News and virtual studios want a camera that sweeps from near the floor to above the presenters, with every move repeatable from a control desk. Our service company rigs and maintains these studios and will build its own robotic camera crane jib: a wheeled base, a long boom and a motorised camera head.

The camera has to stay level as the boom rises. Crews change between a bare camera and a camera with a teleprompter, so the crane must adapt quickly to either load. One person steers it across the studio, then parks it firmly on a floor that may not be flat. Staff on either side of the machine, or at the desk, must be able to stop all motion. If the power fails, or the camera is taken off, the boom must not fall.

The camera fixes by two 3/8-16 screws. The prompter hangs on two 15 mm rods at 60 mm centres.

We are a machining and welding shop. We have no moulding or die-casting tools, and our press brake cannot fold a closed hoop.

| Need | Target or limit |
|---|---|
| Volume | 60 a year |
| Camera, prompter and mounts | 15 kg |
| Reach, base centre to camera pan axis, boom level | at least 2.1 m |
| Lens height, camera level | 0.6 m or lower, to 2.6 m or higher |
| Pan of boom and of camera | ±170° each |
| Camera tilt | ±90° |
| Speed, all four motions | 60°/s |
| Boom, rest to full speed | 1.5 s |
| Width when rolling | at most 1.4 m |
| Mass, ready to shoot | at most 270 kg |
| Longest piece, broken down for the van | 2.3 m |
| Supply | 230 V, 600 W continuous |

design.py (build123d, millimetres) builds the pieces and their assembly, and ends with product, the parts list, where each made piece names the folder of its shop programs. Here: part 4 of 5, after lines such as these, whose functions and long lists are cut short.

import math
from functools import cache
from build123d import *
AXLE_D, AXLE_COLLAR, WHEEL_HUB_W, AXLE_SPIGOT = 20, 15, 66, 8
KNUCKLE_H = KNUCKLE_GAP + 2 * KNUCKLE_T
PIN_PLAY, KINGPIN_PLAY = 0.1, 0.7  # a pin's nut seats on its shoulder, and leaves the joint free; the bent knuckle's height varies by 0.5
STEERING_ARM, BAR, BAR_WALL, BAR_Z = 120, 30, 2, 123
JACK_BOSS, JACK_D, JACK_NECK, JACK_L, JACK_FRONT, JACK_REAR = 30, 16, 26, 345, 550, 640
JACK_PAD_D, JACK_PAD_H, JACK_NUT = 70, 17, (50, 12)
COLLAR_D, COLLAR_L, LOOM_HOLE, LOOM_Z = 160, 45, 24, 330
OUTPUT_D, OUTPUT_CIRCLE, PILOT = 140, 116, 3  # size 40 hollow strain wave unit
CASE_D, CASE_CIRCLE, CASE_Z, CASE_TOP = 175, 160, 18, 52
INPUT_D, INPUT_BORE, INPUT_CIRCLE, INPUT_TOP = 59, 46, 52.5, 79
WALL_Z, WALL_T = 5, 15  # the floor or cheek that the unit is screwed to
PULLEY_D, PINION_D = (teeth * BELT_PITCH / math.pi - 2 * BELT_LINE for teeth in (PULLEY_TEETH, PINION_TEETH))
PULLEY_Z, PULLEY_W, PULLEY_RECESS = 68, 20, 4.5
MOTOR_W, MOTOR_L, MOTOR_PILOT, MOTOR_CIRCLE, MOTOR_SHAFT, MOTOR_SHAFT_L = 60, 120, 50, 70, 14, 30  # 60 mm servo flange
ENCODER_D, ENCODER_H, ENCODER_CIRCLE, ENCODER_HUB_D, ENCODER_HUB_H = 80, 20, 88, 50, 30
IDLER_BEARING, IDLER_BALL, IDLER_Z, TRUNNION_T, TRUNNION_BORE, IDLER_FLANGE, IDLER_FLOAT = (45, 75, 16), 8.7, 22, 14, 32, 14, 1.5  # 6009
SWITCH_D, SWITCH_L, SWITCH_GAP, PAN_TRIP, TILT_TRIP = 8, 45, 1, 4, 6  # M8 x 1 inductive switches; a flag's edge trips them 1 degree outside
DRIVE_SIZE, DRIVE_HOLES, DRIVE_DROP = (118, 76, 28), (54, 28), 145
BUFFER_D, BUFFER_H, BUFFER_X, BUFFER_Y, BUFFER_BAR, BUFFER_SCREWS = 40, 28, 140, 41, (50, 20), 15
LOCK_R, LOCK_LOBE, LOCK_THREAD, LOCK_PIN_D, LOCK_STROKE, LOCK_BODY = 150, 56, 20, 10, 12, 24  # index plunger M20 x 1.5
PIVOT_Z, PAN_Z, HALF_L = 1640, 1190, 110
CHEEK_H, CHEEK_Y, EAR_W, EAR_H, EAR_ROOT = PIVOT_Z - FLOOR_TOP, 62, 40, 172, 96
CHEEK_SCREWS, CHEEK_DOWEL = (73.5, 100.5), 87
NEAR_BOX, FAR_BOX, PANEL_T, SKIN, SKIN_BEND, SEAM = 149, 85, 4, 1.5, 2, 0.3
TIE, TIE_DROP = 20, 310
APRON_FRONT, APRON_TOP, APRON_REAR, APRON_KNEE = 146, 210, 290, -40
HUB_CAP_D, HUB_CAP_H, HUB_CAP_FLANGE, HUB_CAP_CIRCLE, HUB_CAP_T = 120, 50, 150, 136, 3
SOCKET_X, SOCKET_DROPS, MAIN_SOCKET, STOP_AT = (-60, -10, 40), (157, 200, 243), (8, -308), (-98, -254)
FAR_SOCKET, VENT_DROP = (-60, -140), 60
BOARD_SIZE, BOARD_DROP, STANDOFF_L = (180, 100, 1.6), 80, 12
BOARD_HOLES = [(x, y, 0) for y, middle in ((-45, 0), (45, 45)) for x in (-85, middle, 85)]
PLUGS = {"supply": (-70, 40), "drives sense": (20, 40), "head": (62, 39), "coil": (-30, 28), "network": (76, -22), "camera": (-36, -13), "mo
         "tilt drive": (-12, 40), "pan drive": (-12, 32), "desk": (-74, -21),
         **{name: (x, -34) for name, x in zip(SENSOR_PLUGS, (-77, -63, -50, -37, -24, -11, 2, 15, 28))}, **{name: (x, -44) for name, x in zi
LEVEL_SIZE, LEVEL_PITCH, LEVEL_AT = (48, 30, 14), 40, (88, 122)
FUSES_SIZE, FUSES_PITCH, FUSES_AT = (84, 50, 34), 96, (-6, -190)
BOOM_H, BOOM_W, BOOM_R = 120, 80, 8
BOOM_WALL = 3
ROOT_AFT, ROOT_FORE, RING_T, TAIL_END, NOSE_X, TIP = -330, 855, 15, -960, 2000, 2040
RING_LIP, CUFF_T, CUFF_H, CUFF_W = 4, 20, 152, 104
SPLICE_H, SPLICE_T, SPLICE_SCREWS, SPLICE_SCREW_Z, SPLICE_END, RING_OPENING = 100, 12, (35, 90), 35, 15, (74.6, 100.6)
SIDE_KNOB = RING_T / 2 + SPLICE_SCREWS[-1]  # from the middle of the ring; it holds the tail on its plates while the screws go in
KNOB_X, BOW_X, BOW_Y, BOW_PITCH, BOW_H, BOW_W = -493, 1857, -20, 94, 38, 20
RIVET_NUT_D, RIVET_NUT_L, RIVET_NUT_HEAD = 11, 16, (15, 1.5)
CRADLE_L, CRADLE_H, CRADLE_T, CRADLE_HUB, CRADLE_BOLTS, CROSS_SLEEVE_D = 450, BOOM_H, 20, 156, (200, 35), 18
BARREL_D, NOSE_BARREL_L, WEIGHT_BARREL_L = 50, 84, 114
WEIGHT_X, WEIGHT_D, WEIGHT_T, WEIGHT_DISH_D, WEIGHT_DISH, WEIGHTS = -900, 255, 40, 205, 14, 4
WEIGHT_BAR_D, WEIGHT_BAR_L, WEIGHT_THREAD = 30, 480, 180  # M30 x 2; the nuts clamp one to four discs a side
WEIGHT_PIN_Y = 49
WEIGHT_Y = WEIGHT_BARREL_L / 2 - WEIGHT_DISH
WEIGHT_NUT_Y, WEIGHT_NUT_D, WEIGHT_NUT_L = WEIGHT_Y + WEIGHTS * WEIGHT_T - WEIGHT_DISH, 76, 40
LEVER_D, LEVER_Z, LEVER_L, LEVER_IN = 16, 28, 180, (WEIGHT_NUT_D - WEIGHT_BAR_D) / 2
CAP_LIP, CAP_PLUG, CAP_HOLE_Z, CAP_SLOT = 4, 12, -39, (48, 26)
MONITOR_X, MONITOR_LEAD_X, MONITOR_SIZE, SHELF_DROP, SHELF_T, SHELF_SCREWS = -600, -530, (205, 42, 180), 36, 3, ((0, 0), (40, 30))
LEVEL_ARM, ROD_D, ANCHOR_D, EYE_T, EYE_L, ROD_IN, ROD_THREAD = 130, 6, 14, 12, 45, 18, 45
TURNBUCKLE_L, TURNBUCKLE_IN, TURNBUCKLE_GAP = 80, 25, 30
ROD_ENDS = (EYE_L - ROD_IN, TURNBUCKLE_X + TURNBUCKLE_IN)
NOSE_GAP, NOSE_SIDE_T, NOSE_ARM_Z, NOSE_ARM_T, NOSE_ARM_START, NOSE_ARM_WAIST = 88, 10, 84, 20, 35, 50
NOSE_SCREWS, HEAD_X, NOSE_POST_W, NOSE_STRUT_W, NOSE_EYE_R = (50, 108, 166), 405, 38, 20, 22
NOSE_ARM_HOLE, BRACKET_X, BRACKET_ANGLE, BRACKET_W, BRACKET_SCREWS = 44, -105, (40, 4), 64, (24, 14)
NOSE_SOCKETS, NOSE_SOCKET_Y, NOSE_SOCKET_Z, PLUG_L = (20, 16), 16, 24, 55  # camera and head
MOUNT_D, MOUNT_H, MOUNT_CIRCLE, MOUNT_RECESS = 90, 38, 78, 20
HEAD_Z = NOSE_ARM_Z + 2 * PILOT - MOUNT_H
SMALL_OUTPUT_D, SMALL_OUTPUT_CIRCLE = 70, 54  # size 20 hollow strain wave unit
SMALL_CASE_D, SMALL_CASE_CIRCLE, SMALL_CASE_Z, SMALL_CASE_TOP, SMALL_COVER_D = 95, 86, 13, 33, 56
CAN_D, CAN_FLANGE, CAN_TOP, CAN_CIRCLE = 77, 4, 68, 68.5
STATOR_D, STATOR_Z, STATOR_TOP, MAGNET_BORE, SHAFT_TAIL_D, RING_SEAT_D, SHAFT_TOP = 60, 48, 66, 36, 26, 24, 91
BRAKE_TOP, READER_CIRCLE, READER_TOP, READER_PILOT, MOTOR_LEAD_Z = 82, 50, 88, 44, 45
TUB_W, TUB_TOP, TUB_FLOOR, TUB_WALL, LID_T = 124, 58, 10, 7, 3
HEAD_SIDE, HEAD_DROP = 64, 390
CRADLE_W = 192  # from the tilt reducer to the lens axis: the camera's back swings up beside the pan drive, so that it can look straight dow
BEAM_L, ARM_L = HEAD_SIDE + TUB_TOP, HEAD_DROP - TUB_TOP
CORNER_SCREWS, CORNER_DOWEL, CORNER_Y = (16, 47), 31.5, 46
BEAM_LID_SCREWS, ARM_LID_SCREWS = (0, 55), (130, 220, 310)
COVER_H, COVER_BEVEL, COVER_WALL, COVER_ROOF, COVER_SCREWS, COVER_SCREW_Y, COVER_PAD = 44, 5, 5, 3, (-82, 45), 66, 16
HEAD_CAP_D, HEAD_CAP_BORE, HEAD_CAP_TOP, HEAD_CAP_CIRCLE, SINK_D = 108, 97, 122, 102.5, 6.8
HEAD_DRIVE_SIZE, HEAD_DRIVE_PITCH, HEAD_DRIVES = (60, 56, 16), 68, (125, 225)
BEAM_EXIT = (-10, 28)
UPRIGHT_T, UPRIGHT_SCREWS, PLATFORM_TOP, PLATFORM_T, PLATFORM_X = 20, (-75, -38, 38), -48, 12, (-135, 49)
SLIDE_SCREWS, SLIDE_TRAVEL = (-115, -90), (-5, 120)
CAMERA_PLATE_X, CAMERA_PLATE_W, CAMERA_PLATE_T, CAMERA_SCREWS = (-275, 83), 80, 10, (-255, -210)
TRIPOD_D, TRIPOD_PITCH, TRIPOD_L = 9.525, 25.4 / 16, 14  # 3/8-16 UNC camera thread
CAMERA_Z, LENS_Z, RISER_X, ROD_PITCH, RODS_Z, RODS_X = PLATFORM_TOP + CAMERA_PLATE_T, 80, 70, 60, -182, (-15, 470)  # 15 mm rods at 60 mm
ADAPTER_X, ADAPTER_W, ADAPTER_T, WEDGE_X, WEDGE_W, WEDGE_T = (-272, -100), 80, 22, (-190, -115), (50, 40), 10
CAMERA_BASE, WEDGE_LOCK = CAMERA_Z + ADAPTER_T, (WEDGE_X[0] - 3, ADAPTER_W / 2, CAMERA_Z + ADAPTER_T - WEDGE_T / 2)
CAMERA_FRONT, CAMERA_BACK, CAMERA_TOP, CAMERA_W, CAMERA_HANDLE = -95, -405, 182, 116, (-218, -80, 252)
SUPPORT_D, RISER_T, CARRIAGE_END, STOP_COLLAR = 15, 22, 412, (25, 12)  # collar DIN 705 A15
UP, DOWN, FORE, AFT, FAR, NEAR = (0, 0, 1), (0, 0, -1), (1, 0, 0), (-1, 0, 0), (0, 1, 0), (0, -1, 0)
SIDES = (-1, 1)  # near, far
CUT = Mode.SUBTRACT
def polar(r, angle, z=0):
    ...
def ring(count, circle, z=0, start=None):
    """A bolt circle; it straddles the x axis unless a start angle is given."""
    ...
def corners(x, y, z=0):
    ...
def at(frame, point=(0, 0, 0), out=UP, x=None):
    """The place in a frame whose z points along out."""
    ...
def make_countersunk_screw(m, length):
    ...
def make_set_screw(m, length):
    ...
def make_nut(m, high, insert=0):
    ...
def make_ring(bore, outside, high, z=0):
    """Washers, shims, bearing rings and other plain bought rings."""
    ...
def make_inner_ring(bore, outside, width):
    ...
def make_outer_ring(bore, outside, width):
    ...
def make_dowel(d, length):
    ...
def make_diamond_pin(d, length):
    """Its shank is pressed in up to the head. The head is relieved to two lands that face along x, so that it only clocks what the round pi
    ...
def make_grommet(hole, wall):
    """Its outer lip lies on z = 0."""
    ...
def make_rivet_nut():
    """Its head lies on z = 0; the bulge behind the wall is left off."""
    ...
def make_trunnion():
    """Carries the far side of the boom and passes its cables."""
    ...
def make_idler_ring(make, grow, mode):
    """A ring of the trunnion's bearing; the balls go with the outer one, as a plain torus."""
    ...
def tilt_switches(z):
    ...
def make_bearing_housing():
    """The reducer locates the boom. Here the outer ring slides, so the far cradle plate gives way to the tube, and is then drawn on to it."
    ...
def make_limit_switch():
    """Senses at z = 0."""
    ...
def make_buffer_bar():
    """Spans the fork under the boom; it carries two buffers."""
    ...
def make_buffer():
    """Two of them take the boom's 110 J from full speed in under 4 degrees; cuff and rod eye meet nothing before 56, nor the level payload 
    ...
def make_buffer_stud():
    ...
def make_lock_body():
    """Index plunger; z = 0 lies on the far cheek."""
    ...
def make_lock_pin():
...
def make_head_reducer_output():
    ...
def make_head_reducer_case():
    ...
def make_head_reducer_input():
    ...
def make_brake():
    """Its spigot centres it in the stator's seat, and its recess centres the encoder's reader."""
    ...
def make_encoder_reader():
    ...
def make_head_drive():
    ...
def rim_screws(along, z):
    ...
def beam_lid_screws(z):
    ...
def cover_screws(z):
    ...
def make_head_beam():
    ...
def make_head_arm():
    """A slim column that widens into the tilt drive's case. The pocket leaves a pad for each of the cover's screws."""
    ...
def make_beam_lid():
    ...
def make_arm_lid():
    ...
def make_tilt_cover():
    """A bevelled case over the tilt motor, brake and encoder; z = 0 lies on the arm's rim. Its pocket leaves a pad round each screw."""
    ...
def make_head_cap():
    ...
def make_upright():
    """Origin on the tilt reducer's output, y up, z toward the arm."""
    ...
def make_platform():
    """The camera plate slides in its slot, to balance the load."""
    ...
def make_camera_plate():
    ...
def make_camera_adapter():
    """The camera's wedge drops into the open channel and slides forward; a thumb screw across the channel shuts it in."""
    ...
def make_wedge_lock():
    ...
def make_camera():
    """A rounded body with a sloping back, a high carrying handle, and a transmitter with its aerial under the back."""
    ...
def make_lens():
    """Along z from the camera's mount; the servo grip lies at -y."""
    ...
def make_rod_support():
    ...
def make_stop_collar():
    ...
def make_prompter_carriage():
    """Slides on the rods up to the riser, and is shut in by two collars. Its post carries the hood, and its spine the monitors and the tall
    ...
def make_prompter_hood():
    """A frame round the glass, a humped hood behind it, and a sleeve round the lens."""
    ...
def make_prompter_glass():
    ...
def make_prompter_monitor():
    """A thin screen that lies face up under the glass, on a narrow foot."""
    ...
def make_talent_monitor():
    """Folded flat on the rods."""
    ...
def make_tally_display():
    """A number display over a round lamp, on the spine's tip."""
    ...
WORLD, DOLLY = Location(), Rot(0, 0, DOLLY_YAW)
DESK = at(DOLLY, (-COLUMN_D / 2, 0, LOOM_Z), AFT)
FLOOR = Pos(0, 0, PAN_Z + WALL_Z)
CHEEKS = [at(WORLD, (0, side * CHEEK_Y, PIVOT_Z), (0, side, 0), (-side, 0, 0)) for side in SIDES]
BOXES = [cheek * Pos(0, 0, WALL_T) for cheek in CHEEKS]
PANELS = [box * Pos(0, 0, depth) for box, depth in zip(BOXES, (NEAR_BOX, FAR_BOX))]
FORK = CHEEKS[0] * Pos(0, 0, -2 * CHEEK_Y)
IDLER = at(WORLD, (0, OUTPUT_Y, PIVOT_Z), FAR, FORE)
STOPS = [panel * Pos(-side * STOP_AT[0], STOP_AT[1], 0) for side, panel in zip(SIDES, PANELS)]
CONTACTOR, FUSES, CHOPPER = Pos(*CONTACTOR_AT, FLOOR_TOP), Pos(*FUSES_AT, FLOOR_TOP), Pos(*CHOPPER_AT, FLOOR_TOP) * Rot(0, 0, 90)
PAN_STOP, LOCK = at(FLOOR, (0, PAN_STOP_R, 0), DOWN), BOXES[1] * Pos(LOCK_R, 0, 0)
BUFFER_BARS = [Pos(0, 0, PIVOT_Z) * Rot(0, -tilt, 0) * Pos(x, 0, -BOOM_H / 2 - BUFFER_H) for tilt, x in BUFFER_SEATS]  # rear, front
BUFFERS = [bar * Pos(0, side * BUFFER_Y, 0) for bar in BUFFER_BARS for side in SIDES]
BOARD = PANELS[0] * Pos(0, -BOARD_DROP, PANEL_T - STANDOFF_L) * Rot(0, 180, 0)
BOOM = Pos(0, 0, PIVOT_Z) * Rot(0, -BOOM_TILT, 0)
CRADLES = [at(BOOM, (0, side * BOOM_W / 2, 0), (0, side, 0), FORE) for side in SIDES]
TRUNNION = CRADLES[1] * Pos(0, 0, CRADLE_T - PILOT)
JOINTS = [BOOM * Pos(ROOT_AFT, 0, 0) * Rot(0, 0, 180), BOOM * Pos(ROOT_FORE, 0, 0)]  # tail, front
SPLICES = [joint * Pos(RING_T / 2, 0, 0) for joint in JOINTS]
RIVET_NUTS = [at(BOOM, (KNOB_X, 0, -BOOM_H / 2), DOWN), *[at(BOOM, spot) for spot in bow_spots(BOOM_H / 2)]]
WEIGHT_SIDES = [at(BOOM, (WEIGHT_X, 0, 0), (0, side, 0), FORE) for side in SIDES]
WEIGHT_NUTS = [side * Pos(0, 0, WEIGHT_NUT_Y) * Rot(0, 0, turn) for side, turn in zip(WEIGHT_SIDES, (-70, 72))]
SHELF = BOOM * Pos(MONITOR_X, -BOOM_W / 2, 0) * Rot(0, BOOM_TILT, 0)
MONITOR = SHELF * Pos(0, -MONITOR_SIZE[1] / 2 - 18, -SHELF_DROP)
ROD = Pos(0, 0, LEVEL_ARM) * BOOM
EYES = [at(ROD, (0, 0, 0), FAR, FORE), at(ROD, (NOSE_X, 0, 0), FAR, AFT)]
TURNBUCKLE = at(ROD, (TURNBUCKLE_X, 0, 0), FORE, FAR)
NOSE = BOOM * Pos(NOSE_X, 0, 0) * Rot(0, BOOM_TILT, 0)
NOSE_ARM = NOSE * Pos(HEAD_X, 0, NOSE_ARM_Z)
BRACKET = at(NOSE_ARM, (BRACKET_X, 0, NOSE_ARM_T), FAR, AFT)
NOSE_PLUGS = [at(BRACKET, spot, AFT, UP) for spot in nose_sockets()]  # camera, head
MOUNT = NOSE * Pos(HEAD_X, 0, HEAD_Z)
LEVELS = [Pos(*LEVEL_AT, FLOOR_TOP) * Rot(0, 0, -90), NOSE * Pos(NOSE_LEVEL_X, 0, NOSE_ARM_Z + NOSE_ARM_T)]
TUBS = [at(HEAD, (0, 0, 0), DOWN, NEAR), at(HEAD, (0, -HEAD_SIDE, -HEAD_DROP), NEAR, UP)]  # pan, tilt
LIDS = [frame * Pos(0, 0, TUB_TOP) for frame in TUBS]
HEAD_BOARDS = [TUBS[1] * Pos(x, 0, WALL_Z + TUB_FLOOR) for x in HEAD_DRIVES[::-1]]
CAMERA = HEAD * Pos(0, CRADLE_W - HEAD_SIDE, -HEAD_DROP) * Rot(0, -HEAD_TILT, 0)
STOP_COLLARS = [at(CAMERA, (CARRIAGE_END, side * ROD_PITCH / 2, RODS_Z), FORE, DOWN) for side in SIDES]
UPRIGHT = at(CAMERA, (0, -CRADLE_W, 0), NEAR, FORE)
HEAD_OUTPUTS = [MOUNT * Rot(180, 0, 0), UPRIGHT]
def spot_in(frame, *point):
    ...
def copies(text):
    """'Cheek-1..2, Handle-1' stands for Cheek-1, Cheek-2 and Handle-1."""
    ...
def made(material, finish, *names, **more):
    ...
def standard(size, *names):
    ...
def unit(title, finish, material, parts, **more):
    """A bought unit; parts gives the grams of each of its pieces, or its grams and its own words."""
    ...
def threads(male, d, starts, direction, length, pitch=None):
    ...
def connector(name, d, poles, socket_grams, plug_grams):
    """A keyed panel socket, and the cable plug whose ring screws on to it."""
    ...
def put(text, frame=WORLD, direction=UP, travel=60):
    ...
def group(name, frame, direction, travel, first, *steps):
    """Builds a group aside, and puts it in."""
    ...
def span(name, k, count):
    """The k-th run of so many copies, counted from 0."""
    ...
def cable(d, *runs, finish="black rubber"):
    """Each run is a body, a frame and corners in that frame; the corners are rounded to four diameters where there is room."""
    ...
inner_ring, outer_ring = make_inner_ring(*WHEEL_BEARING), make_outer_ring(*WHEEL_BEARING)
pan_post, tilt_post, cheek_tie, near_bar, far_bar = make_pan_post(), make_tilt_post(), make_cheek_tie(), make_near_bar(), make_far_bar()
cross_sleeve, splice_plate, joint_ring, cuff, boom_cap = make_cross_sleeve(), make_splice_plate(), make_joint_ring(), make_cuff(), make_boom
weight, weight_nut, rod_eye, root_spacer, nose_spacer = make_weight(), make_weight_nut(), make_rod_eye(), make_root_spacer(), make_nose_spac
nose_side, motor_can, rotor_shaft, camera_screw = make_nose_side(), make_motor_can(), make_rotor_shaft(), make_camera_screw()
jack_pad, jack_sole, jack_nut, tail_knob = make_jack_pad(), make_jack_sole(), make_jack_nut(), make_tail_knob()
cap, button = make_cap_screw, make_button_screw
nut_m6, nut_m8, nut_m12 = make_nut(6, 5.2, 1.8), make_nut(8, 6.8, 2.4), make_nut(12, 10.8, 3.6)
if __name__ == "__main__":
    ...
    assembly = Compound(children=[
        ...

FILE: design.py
        *[at(FLOOR, spot) * make_dowel(6, 20) for spot in corners(CHEEK_DOWEL, CHEEK_Y + WALL_T / 2, WALL_T - 10)[:2]],  # Cheek dowel
        *[at(FLOOR, spot, UP, FAR) * make_diamond_pin(6, 20) for spot in corners(CHEEK_DOWEL, CHEEK_Y + WALL_T / 2, WALL_T - 10)[2:]],  # Diamond pin
        *[at(FLOOR, spot, DOWN) * cap(8, 20) for spot in cheek_screws(8.5)],  # Cheek screw
        *[FORK * Pos(spot) * cheek_tie for spot in tie_spots(0)],  # Cheek tie
        *[at(box, spot) * cap(8, 25) for box in BOXES for spot in tie_spots(0)],  # Tie screw
        *[bar * Pos(0, 0, -BUFFER_BAR[1] / 2) * make_buffer_bar() for bar in BUFFER_BARS],  # Buffer bar
        *[at(cheek, spot) * cap(8, 20) for side, cheek in zip(SIDES, CHEEKS) for spot in buffer_screws(side, WALL_T - 8.5)],  # Buffer bar screw
        *[place * make_buffer() for place in BUFFERS],  # Buffer
        *[place * make_buffer_stud() for place in BUFFERS],  # Buffer stud
        LOCK * make_lock_body(),  # Lock body-1
        LOCK * make_lock_pin(),  # Lock pin-1
        at(FORK, (HALF_L, 0, 2 * CHEEK_Y), FORE, DOWN) * make_front_apron(),  # Front apron-1
        FORK * make_rear_apron(),  # Rear apron-1
        FORK * Pos(HALF_L - SKIN - TIE / 2, -APRON_TOP - SKIN - TIE / 2, CHEEK_Y) * make_seam_bar(),  # Seam bar-1
        *[at(FORK, *screw) * button(4, 10) for side in SIDES for screw in apron_screws(side)],  # Apron screw
        *[BOXES[0] * place * near_bar for place in bar_places(-1)],  # Near bar
        *[BOXES[1] * place * far_bar for place in bar_places(1)],  # Far bar
        *[at(cheek, spot, DOWN) * cap(5, 20) for side, cheek in zip(SIDES, CHEEKS) for spot in bar_spots(side, 5.5)],  # Bar screw
        IDLER * make_bearing_housing(),  # Bearing housing-1
        *[at(IDLER, spot) * cap(6, 25) for spot in ring(8, CASE_CIRCLE, CASE_Z + IDLER_FLANGE)],  # Bearing housing screw
        IDLER * Pos(0, 0, IDLER_Z) * make_idler_ring(make_outer_ring, 0, Mode.ADD),  # Trunnion bearing outer ring-1
        IDLER * Pos(0, 0, IDLER_Z) * make_idler_ring(make_inner_ring, 0.05, CUT),  # Trunnion bearing inner ring-1
        TRUNNION * make_trunnion(),  # Trunnion-1
        TRUNNION * Pos(OUTPUT_CIRCLE / 2, 0, TRUNNION_T) * cap(6, 10),  # Tilt flag-1
        *[at(WORLD, spot) * make_limit_switch() for spot in pan_switches(PAN_Z - 20 + SWITCH_GAP)],  # Limit switch
        *[at(IDLER, spot) * make_limit_switch() for spot in tilt_switches(TRUNNION_T + 6 + SWITCH_GAP)],  # Limit switch
        *[at(FLOOR, spot, DOWN) * make_nut(SWITCH_D, 4) for spot in pan_switches(0)],  # Switch nut
        *[at(IDLER, spot) * make_nut(SWITCH_D, 4) for spot in tilt_switches(CASE_Z + IDLER_FLANGE)],  # Switch nut
        *[box * Pos(0, -DRIVE_DROP, 0) * make_servo_drive() for box in BOXES],  # Servo drive
        *[at(box, spot) * cap(4, 12) for box in BOXES for spot in drive_holes(3)],  # Drive screw
        *[place * make_level_sensor() for place in LEVELS],  # Level sensor
        *[place * Pos(side * LEVEL_PITCH / 2, 0, 3) * cap(3, 8) for place in LEVELS for side in SIDES],  # Level screw
        CONTACTOR * make_contactor(),  # Contactor-1
        FUSES * make_fuse_block(),  # Fuse block-1
        CHOPPER * make_brake_chopper(),  # Brake chopper-1
        *[at(FLOOR, spot) * cap(4, 12) for spot in power_screws(WALL_T + 3)],  # Power screw
        BOXES[0] * make_near_band(),  # Near band-1
        BOXES[0] * make_near_front_band(),  # Near front band-1
        BOXES[1] * make_far_band(),  # Far band-1

        BOXES[1] * make_far_front_band(),  # Far front band-1
        *[box * place * button(4, 10) for side, box, depth in zip(SIDES, BOXES, (NEAR_BOX, FAR_BOX)) for place in band_screws(side, depth)],  # Band screw
        PANELS[0] * make_near_panel(),  # Near panel-1
        PANELS[1] * make_far_panel(),  # Far panel-1
        *[at(panel, spot) * button(5, 12) for side, panel in zip(SIDES, PANELS) for spot in bar_spots(side, PANEL_T)],  # Panel screw
        PANELS[0] * Pos(0, 0, PANEL_T) * make_hub_cap(),  # Hub cap-1
        *[at(PANELS[0], spot) * button(4, 10) for spot in ring(4, HUB_CAP_CIRCLE, PANEL_T + 5)],  # Hub cap screw
        *[at(PANELS[0], spot) * make_socket(12) for spot in socket_spots(PANEL_T)],  # Socket
        at(PANELS[1], (*FAR_SOCKET, PANEL_T)) * make_socket(12),  # Socket-9
        at(PANELS[0], (*MAIN_SOCKET, PANEL_T)) * make_socket(20),  # Pendant socket-1
        *[stop * Pos(0, 0, PANEL_T) * make_stop_button() for stop in STOPS],  # Stop button
        *[stop * make_stop_contacts() for stop in STOPS],  # Stop contacts
        *[at(PANELS[0], spot, DOWN) * make_ring(3, 4.2, STANDOFF_L) for spot in board_spots(PANEL_T)],  # Board standoff
        BOARD * make_control_board(),  # Control board-1
        *[at(BOARD, (x, y, BOARD_SIZE[2])) * cap(3, 6) for x, y, _ in BOARD_HOLES],  # Board screw

        *[cradle * make_cradle_plate() for cradle in CRADLES],  # Cradle plate
        *[at(cradle, spot, DOWN) * cap(8, 20) for cradle in CRADLES for spot in ring(8, OUTPUT_CIRCLE, 8.5)],  # Hub screw
        BOOM * make_root_tube(),  # Root tube-1
        *[at(BOOM, (x, 0, z), FAR) * cross_sleeve for x, z, _ in corners(*CRADLE_BOLTS)],  # Cross sleeve
        *[at(cradle, spot) * cap(10, 25) for cradle in CRADLES for spot in corners(*CRADLE_BOLTS, CRADLE_T - 10.5)],  # Cradle screw
        *[at(joint, (-CUFF_T, 0, 0), FORE, FAR) * cuff for joint in JOINTS],  # Cuff
        *[splice * Pos(0, side * (BOOM_W / 2 - BOOM_WALL - SPLICE_T / 2), 0) * splice_plate for splice in SPLICES for side in SIDES],  # Splice plate
        *[at(joint, out=FORE, x=FAR) * joint_ring for joint in JOINTS],  # Joint ring
        *[at(splice, spot, (0, side, 0)) * button(10, 16) for tube in SIDES for splice in SPLICES for side in SIDES for spot in splice_screws(tube, side * BOOM_W / 2)],  # Joint screw
        BOOM * make_tail_tube(),  # Tail tube-1
        BOOM * make_front_tube(),  # Front tube-1
        *[at(BOOM, (x, 0, 0), (side, 0, 0), (0, side, 0)) * boom_cap for side, x in zip(SIDES, (TAIL_END, TIP))],  # Boom cap
        *[place * make_rivet_nut() for place in RIVET_NUTS],  # Rivet nut
        RIVET_NUTS[0] * Pos(0, 0, RIVET_NUT_HEAD[1]) * tail_knob,  # Tail knob-1
        at(SPLICES[0], (SIDE_KNOB, BOOM_W / 2, 0), FAR) * tail_knob,  # Tail knob-2
        BOOM * Pos(BOW_X, BOW_Y, BOOM_H / 2 + RIVET_NUT_HEAD[1]) * make_bow_handle(),  # Bow handle-1
        *[place * Pos(0, 0, RIVET_NUT_HEAD[1] + 8) * cap(8, 20) for place in RIVET_NUTS[1:]],  # Bow screw
        WEIGHT_SIDES[1] * make_weight_barrel(),  # Weight barrel-1
        WEIGHT_SIDES[1] * make_weight_bar(),  # Weight bar-1
        at(WEIGHT_SIDES[1], (-BARREL_D / 2, 0, WEIGHT_PIN_Y), FORE) * make_dowel(6, BARREL_D),  # Weight pin-1
        *[side * Pos(0, 0, WEIGHT_Y + k * WEIGHT_T) * weight for side in WEIGHT_SIDES for k in range(WEIGHTS)],  # Weight
        *[nut * weight_nut for nut in WEIGHT_NUTS],  # Weight nut
        at(WEIGHT_NUTS[0], (WEIGHT_NUT_D / 2, 0, LEVER_Z), FORE) * make_nut_lock(),  # Nut lock-1
        at(WEIGHT_NUTS[1], (WEIGHT_NUT_D / 2, 0, LEVER_Z), FORE) * make_lever(),  # Lever-1
        SHELF * make_monitor_bracket(),  # Monitor bracket-1
        *[at(SHELF, (x, -SHELF_T, z), NEAR) * cap(6, 100) for x, z in SHELF_SCREWS],  # Bracket screw
        *[at(SHELF, (x, 0, z), FAR) * make_bracket_sleeve() for x, z in SHELF_SCREWS],  # Bracket sleeve
        *[at(SHELF, (x, BOOM_W, z), FAR) * make_ring(6.4, 12, 1.6) for x, z in SHELF_SCREWS],  # Bracket washer
        *[at(SHELF, (x, BOOM_W + 1.6, z), FAR) * nut_m6 for x, z in SHELF_SCREWS],  # Bracket nut
        MONITOR * make_monitor(),  # Operator monitor-1
        *[at(MONITOR, (side * 30, 0, -SHELF_T), DOWN) * button(6, 10) for side in SIDES],  # Monitor screw
        at(BOOM, (MONITOR_LEAD_X, 0, BOOM_H / 2)) * make_grommet(14, BOOM_WALL),  # Tail grommet-1

        at(ROD, out=FAR) * make_root_anchor(),  # Root anchor-1
        *[at(ROD, (0, side * CHEEK_Y, 0), (0, -side, 0)) * root_spacer for side in SIDES],  # Root spacer
        *[at(cheek, (0, LEVEL_ARM, WALL_T)) * make_ring(8.4, 24, 2) for cheek in CHEEKS],  # Anchor washer
        *[at(cheek, (0, LEVEL_ARM, WALL_T + 2)) * cap(8, 16) for cheek in CHEEKS],  # Anchor screw
        *[eye * rod_eye for eye in EYES],  # Rod eye
        *[eye * make_eye_bearing() for eye in EYES],  # Eye bearing
        at(ROD, out=FORE) * make_levelling_rod(),  # Levelling rod-1
        *[at(eye, (EYE_L, 0, 0), FORE, UP) * make_nut(6, 5.2) for eye in EYES],  # Rod nut
        at(TURNBUCKLE, out=DOWN, x=FORE) * make_nut(6, 5.2),  # Rod nut-3
        TURNBUCKLE * make_turnbuckle(),  # Turnbuckle-1
        TURNBUCKLE * make_turnbuckle_stud(),  # Turnbuckle stud-1
        TURNBUCKLE * Pos(0, 0, TURNBUCKLE_L) * make_nut(6, 5.2),  # Turnbuckle nut-1
        at(NOSE, out=FAR) * make_nose_barrel(),  # Nose barrel-1
        *[at(NOSE, (0, side * NOSE_BARREL_L / 2, 0), (0, -side, 0)) * outer_ring for side in SIDES],  # Nose bearing outer ring
        *[at(NOSE, (0, side * NOSE_BARREL_L / 2, 0), (0, -side, 0)) * inner_ring for side in SIDES],  # Nose bearing inner ring
        *[at(NOSE, (0, side * NOSE_BARREL_L / 2, 0), (0, side, 0)) * make_ring(20, 28, (NOSE_GAP - NOSE_BARREL_L) / 2) for side in SIDES],  # Nose shim
        at(NOSE, out=FAR) * make_nose_pin(),  # Nose pin-1
        at(NOSE, (0, 0, LEVEL_ARM), FAR) * make_nose_anchor(),  # Nose anchor-1
        *[at(NOSE, (0, side * NOSE_GAP / 2, LEVEL_ARM), (0, -side, 0)) * nose_spacer for side in SIDES],  # Nose spacer
        *[at(NOSE, (0, y, 0), NEAR, FORE) * nose_side for y in (-NOSE_GAP / 2, NOSE_GAP / 2 + NOSE_SIDE_T)],  # Nose side
        *[at(NOSE, (0, side * (NOSE_GAP / 2 + NOSE_SIDE_T), 0), (0, side, 0)) * button(10, 25) for side in SIDES],  # Nose pin screw
        *[at(NOSE, (x, side * (NOSE_GAP / 2 + NOSE_SIDE_T), z), (0, side, 0)) * button(8, 25) for side in SIDES for x, z in [(0, LEVEL_ARM), *[(x, NOSE_ARM_Z + NOSE_ARM_T / 2) for x in NOSE_SCREWS]]],  # Nose screw
        NOSE_ARM * make_nose_arm(),  # Nose arm-1
        BRACKET * make_socket_bracket(),  # Socket bracket-1
        *[at(BRACKET, (BRACKET_SCREWS[0], BRACKET_ANGLE[1], side * BRACKET_SCREWS[1]), FAR) * cap(5, 12) for side in SIDES],  # Socket bracket screw
        NOSE_PLUGS[0] * make_socket(NOSE_SOCKETS[0]),  # Camera socket-1
        NOSE_PLUGS[0] * make_cable_plug(NOSE_SOCKETS[0]),  # Camera plug-1
        NOSE_PLUGS[1] * make_socket(NOSE_SOCKETS[1]),  # Head socket-1
        NOSE_PLUGS[1] * make_cable_plug(NOSE_SOCKETS[1]),  # Head plug-1
        MOUNT * make_head_mount(),  # Head mount-1
        MOUNT * make_cable_sleeve(),  # Cable sleeve-1
        *[at(NOSE_ARM, spot) * cap(6, 25) for spot in ring(6, MOUNT_CIRCLE, NOSE_ARM_T - 6.5)],  # Mount screw
        *[at(MOUNT, spot) * cap(5, 25) for spot in ring(6, SMALL_OUTPUT_CIRCLE, MOUNT_H - PILOT - MOUNT_RECESS)],  # Head pan screw

        TUBS[0] * make_head_beam(),  # Head beam-1
        TUBS[1] * make_head_arm(),  # Head arm-1
        TUBS[0] * Pos(HEAD_SIDE + CORNER_DOWEL, -CORNER_Y, TUB_TOP - 10) * make_dowel(6, 20),  # Corner dowel-1
        at(TUBS[0], (HEAD_SIDE + CORNER_DOWEL, CORNER_Y, TUB_TOP + 10), DOWN, FORE) * make_diamond_pin(6, 20),  # Diamond pin-3
        *[at(TUBS[0], (HEAD_SIDE + x, side * CORNER_Y, WALL_Z + 6.5), DOWN) * cap(6, 60) for x in CORNER_SCREWS for side in SIDES],  # Corner screw
        *[output * make_head_reducer_output() for output in HEAD_OUTPUTS],  # Head reducer output
        *[frame * make_head_reducer_case() for frame in TUBS],  # Head reducer case
        *[frame * make_head_reducer_input() for frame in TUBS],  # Head reducer input
        *[frame * motor_can for frame in TUBS],  # Motor can
        *[at(frame, spot) * cap(4, 30) for frame in TUBS for spot in ring(6, SMALL_CASE_CIRCLE, SMALL_CASE_TOP + CAN_FLANGE)],  # Can screw
        *[frame * make_ring(44, STATOR_D, STATOR_TOP - STATOR_Z, STATOR_Z) for frame in TUBS],  # Head stator
        *[frame * make_ring(MAGNET_BORE, 43, STATOR_TOP - STATOR_Z - 2, STATOR_Z + 1) for frame in TUBS],  # Head rotor
        *[frame * rotor_shaft for frame in TUBS],  # Rotor shaft
        *[frame * make_brake() for frame in TUBS],  # Head brake
        *[frame * make_ring(SHAFT_TAIL_D, 34, BRAKE_TOP - STATOR_TOP - 2, STATOR_TOP) for frame in TUBS],  # Brake hub
        *[at(frame, spot) * cap(3, 8) for frame in TUBS for spot in ring(3, CAN_CIRCLE, CAN_TOP + 3)],  # Brake screw
        *[frame * make_encoder_reader() for frame in TUBS],  # Head encoder
        *[frame * make_ring(RING_SEAT_D, 39, 6, BRAKE_TOP + 1) for frame in TUBS],  # Encoder ring
        *[at(frame, spot) * cap(3, 10) for frame in TUBS for spot in ring(3, READER_CIRCLE, READER_TOP)],  # Reader screw
        *[place * make_head_drive() for place in HEAD_BOARDS],  # Head drive
        *[place * Pos(side * HEAD_DRIVE_PITCH / 2, 0, 3) * cap(3, 8) for place in HEAD_BOARDS for side in SIDES],  # Head drive screw
        LIDS[0] * make_beam_lid(),  # Beam lid-1
        LIDS[1] * make_arm_lid(),  # Arm lid-1
        *[at(lid, spot) * button(3, 10) for lid, spots in zip(LIDS, (beam_lid_screws(LID_T), rim_screws(ARM_LID_SCREWS, LID_T))) for spot in spots],  # Lid screw
        LIDS[0] * Pos(0, 0, LID_T) * make_head_cap(),  # Head cap-1
        *[at(LIDS[0], spot, DOWN) * make_countersunk_screw(3, 10) for spot in ring(4, HEAD_CAP_CIRCLE)],  # Head cap screw
        LIDS[1] * make_tilt_cover(),  # Tilt cover-1
        *[at(LIDS[1], spot) * cap(5, 50) for spot in cover_screws(COVER_H - 5.5)],  # Cover screw
        at(TUBS[0], (BEAM_L, *BEAM_EXIT), FORE) * make_grommet(14, TUB_WALL),  # Head grommet-1

        UPRIGHT * make_upright(),  # Upright-1
        *[at(UPRIGHT, spot, DOWN) * cap(5, 20) for spot in ring(6, SMALL_OUTPUT_CIRCLE, PILOT - UPRIGHT_T + 5.5)],  # Upright screw
        CAMERA * Pos(0, 0, PLATFORM_TOP) * make_platform(),  # Platform-1
        *[at(CAMERA, (x, UPRIGHT_T / 2 - CRADLE_W - PILOT, PLATFORM_TOP - PLATFORM_T), DOWN) * cap(6, 25) for x in UPRIGHT_SCREWS],  # Platform screw
        CAMERA * Pos(0, 0, PLATFORM_TOP) * make_camera_plate(),  # Camera plate-1
        *[at(CAMERA, (x, 0, PLATFORM_TOP - PLATFORM_T), DOWN) * cap(8, 20) for x in SLIDE_SCREWS],  # Slide screw
        *[at(CAMERA, (x, 0, PLATFORM_TOP + 5.5), DOWN) * camera_screw for x in CAMERA_SCREWS],  # Camera screw
        *[CAMERA * Pos(RISER_X, side * ROD_PITCH / 2, CAMERA_Z) * cap(6, 20) for side in SIDES],  # Prompter screw
        CAMERA * make_camera_adapter(),  # Camera adapter-1
        at(CAMERA, WEDGE_LOCK, FAR) * make_wedge_lock(),  # Wedge lock-1
        CAMERA * make_camera(),  # Camera-1
        at(CAMERA, (CAMERA_FRONT, 0, LENS_Z), FORE, DOWN) * make_lens(),  # Lens-1
        CAMERA * make_rod_support(),  # Rod support-1
        *[collar * make_stop_collar() for collar in STOP_COLLARS],  # Stop collar
        *[at(collar, (SUPPORT_D / 2 + 8, 0, STOP_COLLAR[1] / 2), FORE) * make_set_screw(6, 8) for collar in STOP_COLLARS],  # Collar set screw
        CAMERA * make_prompter_carriage(),  # Prompter carriage-1
        CAMERA * make_prompter_hood(),  # Prompter hood-1
        CAMERA * make_prompter_glass(),  # Prompter glass-1
        CAMERA * make_prompter_monitor(),  # Prompter monitor-1
        CAMERA * make_talent_monitor(),  # Talent monitor-1
        CAMERA * make_tally_display(),  # Tally display-1
    ])

    STEEL, TURNED, SHAFT, STAINLESS = "mild steel S235", "free-cutting steel 11SMnPb30", "steel C45", "stainless steel 304"
    ALLOY, SHEET, PAINT, BLACK, BRIGHT = "aluminium 6061-T6", "aluminium 5052-H32", "#1b1c20 paint", "#202126 anodised", "aluminium"
    BOARD_Y = -CHEEK_Y - WALL_T - NEAR_BOX - PANEL_T + STANDOFF_L + BOARD_SIZE[2]
    PLUG_Y, PLUG_Z = CHEEK_Y + WALL_T + 16, PIVOT_Z - DRIVE_DROP - DRIVE_SIZE[1] / 2 - 6

    def from_board(plug, y, *points):
        """Leaves a plug of the control board, and drops at y."""
        x, _, z = spot_in(BOARD, *PLUGS[plug], 0)
        return ("housing", WORLD, (x, BOARD_Y, z), (x, y, z), (x, y, 1480), *points)

    def from_fuses(x, y, *points):
        """Rises from a terminal of the fuse block."""
        (x, y, z), (_, _, high) = spot_in(FUSES, x, y, FUSES_SIZE[2]), points[0]
        return ("housing", WORLD, (x, y, z), (x, y, high), *points)

    def through_trunnion(x, z):
        """From the far box into the boom, and forward in it."""
        return [("housing", WORLD, (x, 138 + z, PIVOT_Z + z)), ("boom", BOOM, (x, 70, z), (x, z, z), (120, z, z))]

    def to_nose(y, plug, x, z):
        """Along the boom, where it lies slack for the nose's swing, out of its cap, and through the nose arm to the back of a socket."""
        slack = [(NOSE_X - 70 - 100 * k, y, CAP_HOLE_Z * (-1) ** k) for k in range(7, -1, -1)]
        return [("boom", BOOM, (NOSE_X - 900, y, 0), *slack, (TIP + 30, y, CAP_HOLE_Z)), ("nose", NOSE, (135, y * 0.8, 60), (190, y * 0.8, 140)),
                ("nose", NOSE_PLUGS[plug], (z, x, -45), (z, x, -14))]

    def into_head(plug, y):
        """From a plug on the nose down the head's hollow axis, and over the pan motor into the beam."""
        return [("nose", NOSE_PLUGS[plug], (0, 0, PLUG_L)), ("nose", NOSE, (HEAD_X, y, NOSE_ARM_Z + NOSE_ARM_T + NOSE_SOCKET_Z), (HEAD_X, y, HEAD_Z + 20)),
                ("head", TUBS[0], (-y, 0, 113), (41, 3 * y, 113), (41, 3 * y, 42))]

    def up_column(x, y):
        """From the back of the desk's socket through the pan tube."""
        return [("dolly", DESK, (x / 2, y / 2, -14), (x / 2, y / 2, -60)), ("dolly", WORLD, (3 * x, 3 * y, 700), (x, y, 1100)), ("housing", WORLD, (x, y, 1337))]

    def down_column(x, y):
        return [(body, frame, *points[::-1]) for body, frame, *points in up_column(x, y)[::-1]]

    def head_leads(k, *onward):
        """Motor, brake and encoder leads of a head joint, up to the mouth of its tub."""
        starts = ((5, (STATOR_D / 2 - 5, 0, MOTOR_LEAD_Z)), (3, polar(30, 38, BRAKE_TOP - 4), polar(43, 38, BRAKE_TOP - 4), polar(43, 38, 48)), (3, polar(30, -38, READER_TOP - 3), polar(43, -38, READER_TOP - 3), polar(43, -38, 48)))
        return [cable(d - (d > 4), ("head", TUBS[k], *start, (80, y, 50 if y else MOTOR_LEAD_Z)), *[("head", frame, *[(px, py + y / 4, pz) for px, py, pz in points]) for frame, *points in onward])
                for (d, *start), y in zip(starts, (0, 26, -26))]

    def buffers(k):
        """The rear or the front bar slides into the fork with its two buffers."""
        return [*group(f"buffers {k + 1}", WORLD, FORE, 160, f"Buffer bar-{k + 1}", put(f"{span('Buffer', k, 2)}, {span('Buffer stud', k, 2)}", BUFFER_BARS[k], UP, 30)),
                put(span("Buffer bar screw", k, 2), WORLD, NEAR), put(span("Buffer bar screw", k + 2, 2), WORLD, FAR)]

    def eye(k, way):
        """An eye takes its bearing on the press, and is then screwed on."""
        return group(f"rod eye {k}", BOOM, way, 60, f"Rod eye-{k}", put(f"Eye bearing-{k}", WORLD, FAR, 20))

    def weights(k):
        """The k-th pair of discs, counted from the tail tube."""
        return [put(f"Weight-{WEIGHTS * side + k + 1}", frame, UP, 220) for side, frame in enumerate(WEIGHT_SIDES)]

    product = {
        "name": "Robotic camera crane jib",
        "yearly": 60,
        "pieces": {
            **made(STEEL, PAINT, "Hub plate", "Belly plate", "Front leg", "Rear leg", "Axle plate", "Kingpin block", "Cross brace", "Jack boss", "Knuckle", "Steering arm", "Tie bar", "Stop plate",
                   "Handle lug"),
            **made("cast iron", PAINT, "Weight"),
            **made("structural steel S355", PAINT, "Tiller", "Pan lug"),
            **made("structural steel S355", PAINT, "Stub axle", **threads(True, 12, [(0, 0, AXLE_COLLAR + WHEEL_HUB_W + 2.5)], UP, 18)),
            **made(SHAFT, "zinc steel", "Kingpin", **threads(True, 12, [(0, 0, -KNUCKLE_H - KINGPIN_PLAY - 3)], DOWN, 18)),
            **made(SHAFT, "zinc steel", "Link pin", **threads(True, 8, [(0, 0, BAR + PIN_PLAY + 3)], UP, 11)),
            **made(SHAFT, "blackened steel", "Nose pin", "Stop post"),
            **made("hardened shaft steel", "steel", "Root anchor", "Nose anchor"),
            **made(TURNED, "blackened steel", "Cross sleeve", "Rotor shaft"),
            **made(SHAFT, "zinc steel", "Weight bar", threads=[threads(True, WEIGHT_BAR_D, [(0, 0, side * WEIGHT_BAR_L / 2)], (0, 0, -side), WEIGHT_THREAD, 2)["threads"][0] for side in SIDES]),
            **made(TURNED, "blackened steel", "Weight nut", **threads(False, WEIGHT_BAR_D, [(0, 0, 0)], UP, WEIGHT_NUT_L, 2)),
            **made(STAINLESS, "stainless steel", "Handle", "Grip bar", "Handle sleeve"),
            **made(STAINLESS, "#3a3c42 stainless steel", "Levelling rod", threads=[threads(True, ROD_D, [(0, 0, z)], way, ROD_THREAD)["threads"][0] for z, way in zip(ROD_ENDS, (UP, DOWN))]),
            **made("brass C360", "brass", "Rod eye", **threads(False, ROD_D, [(EYE_L, 0, 0)], AFT, ROD_IN + 4)),
            **made(ALLOY, BLACK, "Pan spindle", "Housing floor", "Cheek", "Far cheek", "Bearing housing", "Hub cap", "Root spacer", "Cradle plate", "Nose spacer", "Nose side", "Nose arm", "Head mount", "Head beam",
                   "Head arm", "Tilt cover", "Motor can", "Head cap", "Upright", "Platform", "Camera plate", "Buffer bar", "Socket bracket"),
            **made(ALLOY, BRIGHT, "Pan tube", "Tilt tube", "Motor plate", "Pan post", "Tilt post", "Encoder bridge", "Cheek tie", "Seam bar", "Near bar", "Far bar", "Bracket sleeve",
                   "Splice plate", "Joint ring", "Cable sleeve"),
            **made("aluminium 7075-T6", BRIGHT, "Trunnion"),
            **made(ALLOY, PAINT, "Column", "Foot flange", "Gusset", "Column collar", "Crown flange", "Root tube", "Front tube", "Tail tube", "Cuff", "Weight barrel"),
            **made(ALLOY, BLACK, "Nose barrel"),
            **made(SHEET, PAINT, "Front apron", "Rear apron", "Near band", "Near front band", "Far band", "Far front band", "Near panel", "Far panel"),
            **made(SHEET, BLACK, "Beam lid", "Arm lid"),
            **made(SHEET, BRIGHT, "Monitor bracket"),
            **made("ASA", "black plastic", "Boom cap"),
            **made("FR4", "green", "Control board"),

            **standard("ISO4762 M3x6", "Encoder screw", "Board screw"), **standard("ISO4762 M3x8", "Level screw", "Brake screw", "Head drive screw"), **standard("ISO4762 M3x10", "Reader screw"),
            **standard("ISO4762 M4x6", "Supply screw"), **standard("ISO4762 M4x12", "Pulley screw", "Drive screw", "Power screw"), **standard("ISO4762 M4x30", "Can screw"),
            **standard("ISO4762 M5x6", "Earth screw"), **standard("ISO4762 M5x12", "Motor screw", "Socket bracket screw"), **standard("ISO4762 M5x20", "Bar screw", "Upright screw"), **standard("ISO4762 M5x25", "Head pan screw"),
            **standard("ISO4762 M5x55", "Tilt post screw"), **standard("ISO4762 M5x50", "Cover screw"), **standard("ISO4762 M5x90", "Pan post screw"),
            **standard("ISO4762 M6x10", "Tilt flag"), **standard("ISO4762 M6x20", "Prompter screw"), **standard("ISO4762 M6x25", "Bearing housing screw", "Mount screw", "Platform screw"),
            **standard("ISO4762 M6x30", "Pan flag"), **standard("ISO4762 M6x45", "Reducer screw"), **standard("ISO4762 M6x60", "Corner screw"),
            **standard("ISO4762 M8x20", "Cheek screw", "Hub screw", "Slide screw", "Buffer bar screw", "Bow screw"), **standard("ISO4762 M8x25", "Spindle screw", "Tie screw"),
            **standard("ISO4762 M8x16", "Anchor screw"), **standard("ISO4762 M10x50", "Lug screw"), **standard("ISO4762 M12x30", "Stop post screw"), **standard("ISO2338 6x50", "Weight pin"),
            **standard("ISO4762 M8x50", "Handle bolt"), **standard("ISO4762 M10x20", "Foot screw"), **standard("ISO4762 M10x25", "Cradle screw", "Tiller stop"), **standard("ISO4762 M10x30", "Crown screw"),
            **standard("ISO7380 M3x10", "Lid screw"), **standard("ISO7380 M4x10", "Apron screw", "Band screw", "Hub cap screw"), **standard("ISO7380 M5x12", "Panel screw"),
            **standard("ISO4762 M6x100", "Bracket screw"), **standard("ISO7380 M6x10", "Monitor screw"), **standard("ISO7380 M10x16", "Joint screw"), **standard("ISO7380 M8x25", "Nose screw"), **standard("ISO7380 M10x25", "Nose pin screw"),
            **standard("ISO10642 M3x10", "Head cap screw"), **standard("ISO4026 M4x5", "Pulley set screw", "Encoder set screw"), **standard("ISO4026 M6x8", "Collar set screw"), **standard("ISO2338 6x20", "Cheek dowel", "Corner dowel"),
            **standard("ISO7040 M6", "Bracket nut"), **standard("ISO7040 M10", "Tiller stop nut"),
            **standard("ISO7040 M8", "Link nut", "Handle nut"), **standard("ISO7040 M12", "Kingpin nut", "Axle nut"),
            **standard("ISO4032 M6", "Flag nut", "Rod nut"), **standard("ISO4035 M8x1", "Switch nut"), **standard("STANDOFF M3x12", "Board standoff"),
            **standard("ISO7089 M5", "Pan post washer", "Tilt post washer"), **standard("ISO7089 M8", "Link washer"), **standard("ISO7089 M12", "Kingpin washer"), **standard("ISO7089 M6", "Bracket washer"),
            **standard("BEARING 6004", "Wheel bearing inner ring", "Wheel bearing outer ring", "Nose bearing inner ring", "Nose bearing outer ring"),

            **unit("ball bearing 6009-2RS, 45 x 75 x 16", "steel", "steel", {"Trunnion bearing inner ring": 90, "Trunnion bearing outer ring": 155}),
            **unit("drawn cup needle bearing HK 1412, 14 x 20 x 12, greased", "steel", "steel", {"Eye bearing": 11}),
            **unit("shouldered diamond locating pin, hardened, shank 6 r6 x 10, head 7.97 x 10", "steel", "steel", {"Diamond pin": 4}),
            **unit("thick washer 13 x 26 x 5, hardened", "zinc steel", "steel", {"Axle washer": 16}),
            **unit("shim ring DIN 988 20 x 28 x 2", "steel", "steel", {"Nose shim": 5}),
            **unit("shim ring DIN 988 12 x 18 x 1", "steel", "steel", {"Link shim": 1}),
            **unit("shim ring DIN 988 16 x 22 x 1", "steel", "steel", {"Kingpin shim": 1.4}),
            **unit("wide washer ISO 7093 8.4 x 24 x 2", "zinc steel", "steel", {"Anchor washer": 6}),
            **unit("rubber tube plug 25 x 3", "black rubber", "rubber", {"Handle plug": 4}),
            **unit("rubber edge sleeve 35", "black rubber", "rubber", {"Edge sleeve": 5}),
            **unit("flanged bronze bush 16 x 20 x 22", "bronze", "phosphor bronze", {"Kingpin bush": 28}),
            **unit("wheel 305 x 75, alloy centre with solid rubber tyre, 250 kg", "#55585c paint", "aluminium", {"Wheel hub": 1400, "Tyre": (1700, {"finish": "#26262a rubber", "material": "rubber"})}),
            **unit("bearing spacer tube 20 x 26 x 42", "steel", "steel", {"Wheel spacer": 70}),
            **unit("levelling foot M16 x 345, swivel pad 70 with non-slip rubber sole", "zinc steel", "steel", {
                "Jack": (480, threads(True, JACK_D, [(0, 0, JACK_NECK)], UP, JACK_L - 40)), "Jack pad": 240, "Jack sole": (20, {"finish": "black rubber", "material": "rubber"})}),
            **unit("fluted lock nut M16, 50 across", "blackened steel", "steel", {"Jack nut": (130, threads(False, JACK_D, [(0, 0, 0)], UP, JACK_NUT[1]))}),
            **unit("bubble level 20 x 10", "aluminium", "aluminium", {"Bubble level": 6}),
            **unit("hook and loop cable strap 16 wide", "black plastic", "PA6", {"Cable strap": 8}, flexible=True),
            **unit("polyurethane buffer 40 x 28, 90 Shore A, with stud M8", "black rubber", "TPU", {
                "Buffer": 40, "Buffer stud": (26, {"finish": "zinc steel", "material": "steel", **threads(True, 8, [(0, 0, 0)], DOWN, 16)})}),
            **unit("polyurethane buffer sleeve 18 x 26 x 20, 90 Shore A", "black rubber", "TPU", {"Stop sleeve": 7}),
            **unit("index plunger M20 x 1.5, hardened pin 10, stroke 12, with spring and rest position", "blackened steel", "steel", {
                "Lock body": (80, threads(True, LOCK_THREAD, [(0, 0, 0)], DOWN, WALL_T, 1.5)), "Lock pin": 45}),

            **unit("closed turnbuckle M6 x 80, with left-hand stud and lock nut", "#3a3c42 stainless steel", "stainless steel 304", {
                "Turnbuckle": (37, threads(False, ROD_D, [(0, 0, 0)], UP, TURNBUCKLE_L / 2)), "Turnbuckle nut": 2.5,
                "Turnbuckle stud": (15, threads(True, ROD_D, [(0, 0, TURNBUCKLE_L + TURNBUCKLE_GAP + ROD_IN)], DOWN, ROD_IN + 12))}),
            **unit("blind rivet nut M8, knurled", "zinc steel", "steel", {"Rivet nut": (7, threads(False, 8, [(0, 0, RIVET_NUT_HEAD[1])], DOWN, RIVET_NUT_L + RIVET_NUT_HEAD[1]))}),
            **unit("bow handle 94, for M8", "black plastic", "PA6-GF30", {"Bow handle": 42}),
            **unit("rubber grip 30 x 105", "black rubber", "rubber", {"Grip": 35}),
            **unit("ring terminal M5 with toothed washer", "zinc steel", "brass", {"Earth lug": 1}),
            **unit("rubber grommet 14", "black rubber", "rubber", {"Tail grommet": 1, "Head grommet": 1}),
            **unit("star knob M8 x 14 with long neck", "black plastic", "PA6", {"Tail knob": (45, threads(True, 8, [(0, 0, 0)], DOWN, 14))}),
            **unit("locking lever handle M16 x 180, with brass tip", "black plastic", "steel", {"Lever": (300, threads(True, LEVER_D, [(0, 0, 2 - LEVER_IN)], UP, LEVER_IN + 2))}),
            **unit("socket set screw M16 x 25, with brass tip", "blackened steel", "steel", {"Nut lock": (30, threads(True, LEVER_D, [(0, 0, 2 - LEVER_IN)], UP, LEVER_IN))}),
            **unit("camera screw 3/8-16 x 14", "steel", "steel", {"Camera screw": (14, threads(True, TRIPOD_D, [(0, 0, 0)], DOWN, TRIPOD_L, TRIPOD_PITCH))}),
            **unit("strain wave reducer unit size 40, ratio 100, hollow, with crossed roller bearing and seals, 345 N m", "steel", "steel", {
                "Reducer case": 4100, "Reducer output": (2700, threads(False, 8, ring(8, OUTPUT_CIRCLE), UP, 16)), "Reducer input": (900, threads(False, 4, ring(6, INPUT_CIRCLE, INPUT_TOP), DOWN, 10))}),
            **unit("strain wave reducer unit size 20, ratio 100, hollow, with crossed roller bearing and seals, 52 N m", "steel", "steel", {
                "Head reducer case": 750, "Head reducer output": (480, threads(False, 5, ring(6, SMALL_OUTPUT_CIRCLE), UP, 12)), "Head reducer input": 150}),
            **unit("servo motor 48 V 400 W, 1.27 N m, 3000 rpm, with power-off brake 1.3 N m and encoder", "black paint", "aluminium", {"Servo motor": 1625, "Motor shaft": (75, {"finish": "steel", "material": "steel"})}),
            **unit("timing pulley HTD 5M, 20 teeth, bore 14 keyed", "aluminium", "aluminium", {"Motor pulley": (35, threads(False, 4, [(PINION_D / 2, 0, PULLEY_W / 2)], AFT, (PINION_D - MOTOR_SHAFT) / 2))}),
            **unit("timing pulley HTD 5M, 60 teeth, bored 59 and drilled to order", "aluminium", "aluminium", {"Pulley": 220}),
            **unit("timing belt HTD 450-5M-15", "black rubber", "rubber", {"Pan belt": 27}),
            **unit("timing belt HTD 725-5M-15", "black rubber", "rubber", {"Tilt belt": 43}),
            **unit("absolute encoder 23 bit, 5 V, hollow shaft 40, with spring stator coupling", "aluminium", "aluminium", {"Encoder": 200, "Encoder hub": (90, threads(False, 4, [(ENCODER_HUB_D / 2, 0, ENCODER_HUB_H - 5)], AFT, 5))}),
            **unit("frameless torque motor 60 x 18, 48 V 100 W, 0.6 N m", "copper", "steel", {"Head stator": 170, "Head rotor": (55, {"finish": "steel"})}),
            **unit("power-off brake 24 V 6 W, 0.8 N m, hollow", "blackened steel", "steel", {"Head brake": (190, threads(False, 3, ring(3, READER_CIRCLE, BRAKE_TOP), DOWN, 6)), "Brake hub": 35}),
            **unit("absolute ring encoder 20 bit, multi-turn, 5 V", "green plastic", "FR4", {"Head encoder": 15, "Encoder ring": (25, {"finish": "steel", "material": "steel"})}),
            **unit("servo drive 48 V 12 A, 18 A peak, CANopen, with safe torque off, limit inputs and brake output", "black paint", "aluminium", {"Servo drive": 280}),
            **unit("servo drive 48 V 5 A, 10 A peak, CANopen, with safe torque off and brake output", "black paint", "aluminium", {"Head drive": 80}),
            **unit("enclosed power supply 230 V to 48 V 600 W, 2000 W for 5 s, earthed, with switch, fuse and cord grip", "black paint", "aluminium", {"Supply": 1300}),
            **unit("DC contactor 48 V 80 A, coil 12 V 7 W", "black plastic", "PA6", {"Contactor": 190}),
            **unit("fuse block 58 V 60 A with cover, feed studs and return bus, blade fuses 20, 20, 15 and 5 A", "black plastic", "PA6", {"Fuse block": 150}),
            **unit("brake chopper 48 V, opens at 54 V, with its resistor, 50 W, 700 W peak", "aluminium", "aluminium", {"Brake chopper": 200}),
            **unit("inductive limit switch M8 x 1, range 2 mm, 12 V", "chrome", "brass", {"Limit switch": (12, threads(True, SWITCH_D, [(0, 0, 0)], UP, SWITCH_L - 8, 1))}),
            **unit("level sensor, two axes, 12 V, CANopen", "black plastic", "aluminium", {"Level sensor": 40}),
            **unit("panel socket M12 x 1", "chrome", "brass", {"Socket": (16, threads(True, 12, [(0, 0, 0)], DOWN, 14, 1))}),
            **unit("panel socket M20 x 1, 4 poles", "chrome", "brass", {"Pendant socket": (45, threads(True, 20, [(0, 0, 0)], DOWN, 14, 1))}),
            **connector("Desk", LOOM_HOLE, "12 poles and 2 coaxial contacts", 60, 90),
            **connector("Camera", NOSE_SOCKETS[0], "8 poles 5 A and 4 coaxial contacts", 45, 65),
            **connector("Head", NOSE_SOCKETS[1], "8 poles 7 A", 28, 45),
            **unit("emergency stop button 22 mm, mushroom 40", "red plastic", "PA6", {"Stop button": (35, threads(True, 22, [(0, 0, 0)], DOWN, 16, 1))}),
            **unit("stop switch block, 2 opening contacts 24 V 2 A, with ring nut", "black plastic", "PA6", {"Stop contacts": (30, threads(False, 22, [(0, 0, 0)], DOWN, 14, 1))}),
            **unit("touch monitor 9 inch, 12 V 10 W", "#101114 plastic", "ABS", {"Operator monitor": (1100, threads(False, 6, [(side * 30, 0, 0) for side in SIDES], UP, 10))}),
            **unit("quick-release wedge adapter 3/8-16", "black paint", "aluminium", {"Camera adapter": (550, {"threads": [
                *threads(False, TRIPOD_D, [(x, 0, CAMERA_Z) for x in CAMERA_SCREWS], UP, 11, TRIPOD_PITCH)["threads"], *threads(False, 6, [Vector(WEDGE_LOCK) - (0, ADAPTER_W, 0)], FAR, 14)["threads"]]})}),
            **unit("knurled thumb screw M6 x 80", "blackened steel", "steel", {"Wedge lock": (40, threads(True, 6, [(0, 0, -ADAPTER_W)], UP, 24))}),
            **unit("riser with two 15 mm rods at 60 mm", "black paint", "aluminium", {"Rod support": (650, threads(False, 6, [(RISER_X, side * ROD_PITCH / 2, PLATFORM_TOP) for side in SIDES], DOWN, 14))}),
            **unit("shaft collar DIN 705 A15", "blackened steel", "steel", {"Stop collar": (28, threads(False, 6, [(STOP_COLLAR[0] / 2, 0, STOP_COLLAR[1] / 2)], AFT, 5))}),
            **unit("studio camera with servo zoom lens, 12 V 30 W", "#34353a paint", "aluminium", {"Camera": 4600, "Lens": (1800, {"finish": "#141416 paint"})}),
            **unit("teleprompter 17 inch with talent monitor and tally, 12 V 45 W", "#1b1c20 paint", "aluminium", {
                "Prompter carriage": 1000, "Prompter hood": 1000, "Prompter glass": (1300, {"finish": "clear", "material": "glass"}), "Prompter monitor": 2000, "Talent monitor": 800, "Tally display": 300}, prop=True),
        },
        "bodies": {
            "dolly": copies("Hub plate-1"),
            **{f"wheel {k + 1}": copies(f"Wheel hub-{k + 1}, Tyre-{k + 1}, {span('Wheel bearing outer ring', k, 2)}") for k in range(4)},
            **{f"jack {k}": copies(f"Jack-{k}, Jack nut-{k}") for k in range(1, 5)},
            **{f"pad {k}": copies(f"Jack pad-{k}, Jack sole-{k}") for k in range(1, 5)},
            **{f"knuckle {k}": copies(f"Knuckle-{k}, Steering arm-{k}, Kingpin-{k}, Kingpin washer-{k}, Kingpin nut-{k}, Stub axle-{k}, {span('Wheel bearing inner ring', k - 1, 2)}, "
                                      f"{span('Kingpin shim', k - 1, 2)}, Wheel spacer-{k}, Axle washer-{k}, Axle nut-{k}") for k in (1, 2)},
            "tie bar": copies("Tie bar-1, Link pin-2..4, Link shim-2..4, Link washer-2..4, Link nut-2..4"),
            "tiller": copies("Tiller-1, Handle lug-1..2, Handle sleeve-1..3, Handle bolt-1..3, Handle nut-1..3"),
            "handle": copies("Handle-1, Handle plug-1, Grip bar-1, Grip-1..2"),
            "housing": copies(
                "Housing floor-1, Cheek-1, Far cheek-1, Cheek dowel-1..2, Diamond pin-1..2, Cheek screw-1..8, Cheek tie-1..2, Tie screw-1..4, Front apron-1, Rear apron-1, Seam bar-1, Apron screw-1..8, "
                "Reducer case-1..2, Reducer screw-1..16, Contactor-1, Fuse block-1, Brake chopper-1, Power screw-1..6, Servo motor-1..2, "
                "Stop post-1, Stop sleeve-1, Stop post screw-1, Buffer bar-1..2, Buffer bar screw-1..8, Buffer-1..4, Buffer stud-1..4, Lock body-1, "
                "Motor plate-1..2, Motor screw-1..8, Pan belt-1, Tilt belt-1, Pan post-1..12, Pan post washer-1..12, Pan post screw-1..12, Tilt post-1..4, Tilt post washer-1..4, Tilt post screw-1..4, "
                "Encoder bridge-1..2, Encoder-1..2, Encoder screw-1..6, Near bar-1..4, Far bar-1..4, Bar screw-1..8, Bearing housing-1, Bearing housing screw-1..8, Trunnion bearing outer ring-1, "
                "Limit switch-1..4, Switch nut-1..4, Servo drive-1..2, Drive screw-1..8, Level sensor-1, Level screw-1..2, Near band-1, Near front band-1, Far band-1, Far front band-1, Band screw-1..16, Near panel-1, Far panel-1, "
                "Panel screw-1..8, Hub cap-1, Hub cap screw-1..4, Socket-1..9, Pendant socket-1, Stop button-1..2, Stop contacts-1..2, Board standoff-1..6, Control board-1, Board screw-1..6, "
                "Root anchor-1, Root spacer-1..2, Anchor washer-1..2, Anchor screw-1..2"),
            "lock pin": ["Lock pin-1"],
            **{f"{axis} input": copies(f"Reducer input-{k + 1}, Pulley-{k + 1}, {span('Pulley screw', k, 6)}") for k, axis in enumerate(("pan", "tilt"))},
            **{f"{axis} rotor": copies(f"Motor shaft-{k}, Motor pulley-{k}, Pulley set screw-{k}") for k, axis in enumerate(("pan", "tilt"), 1)},
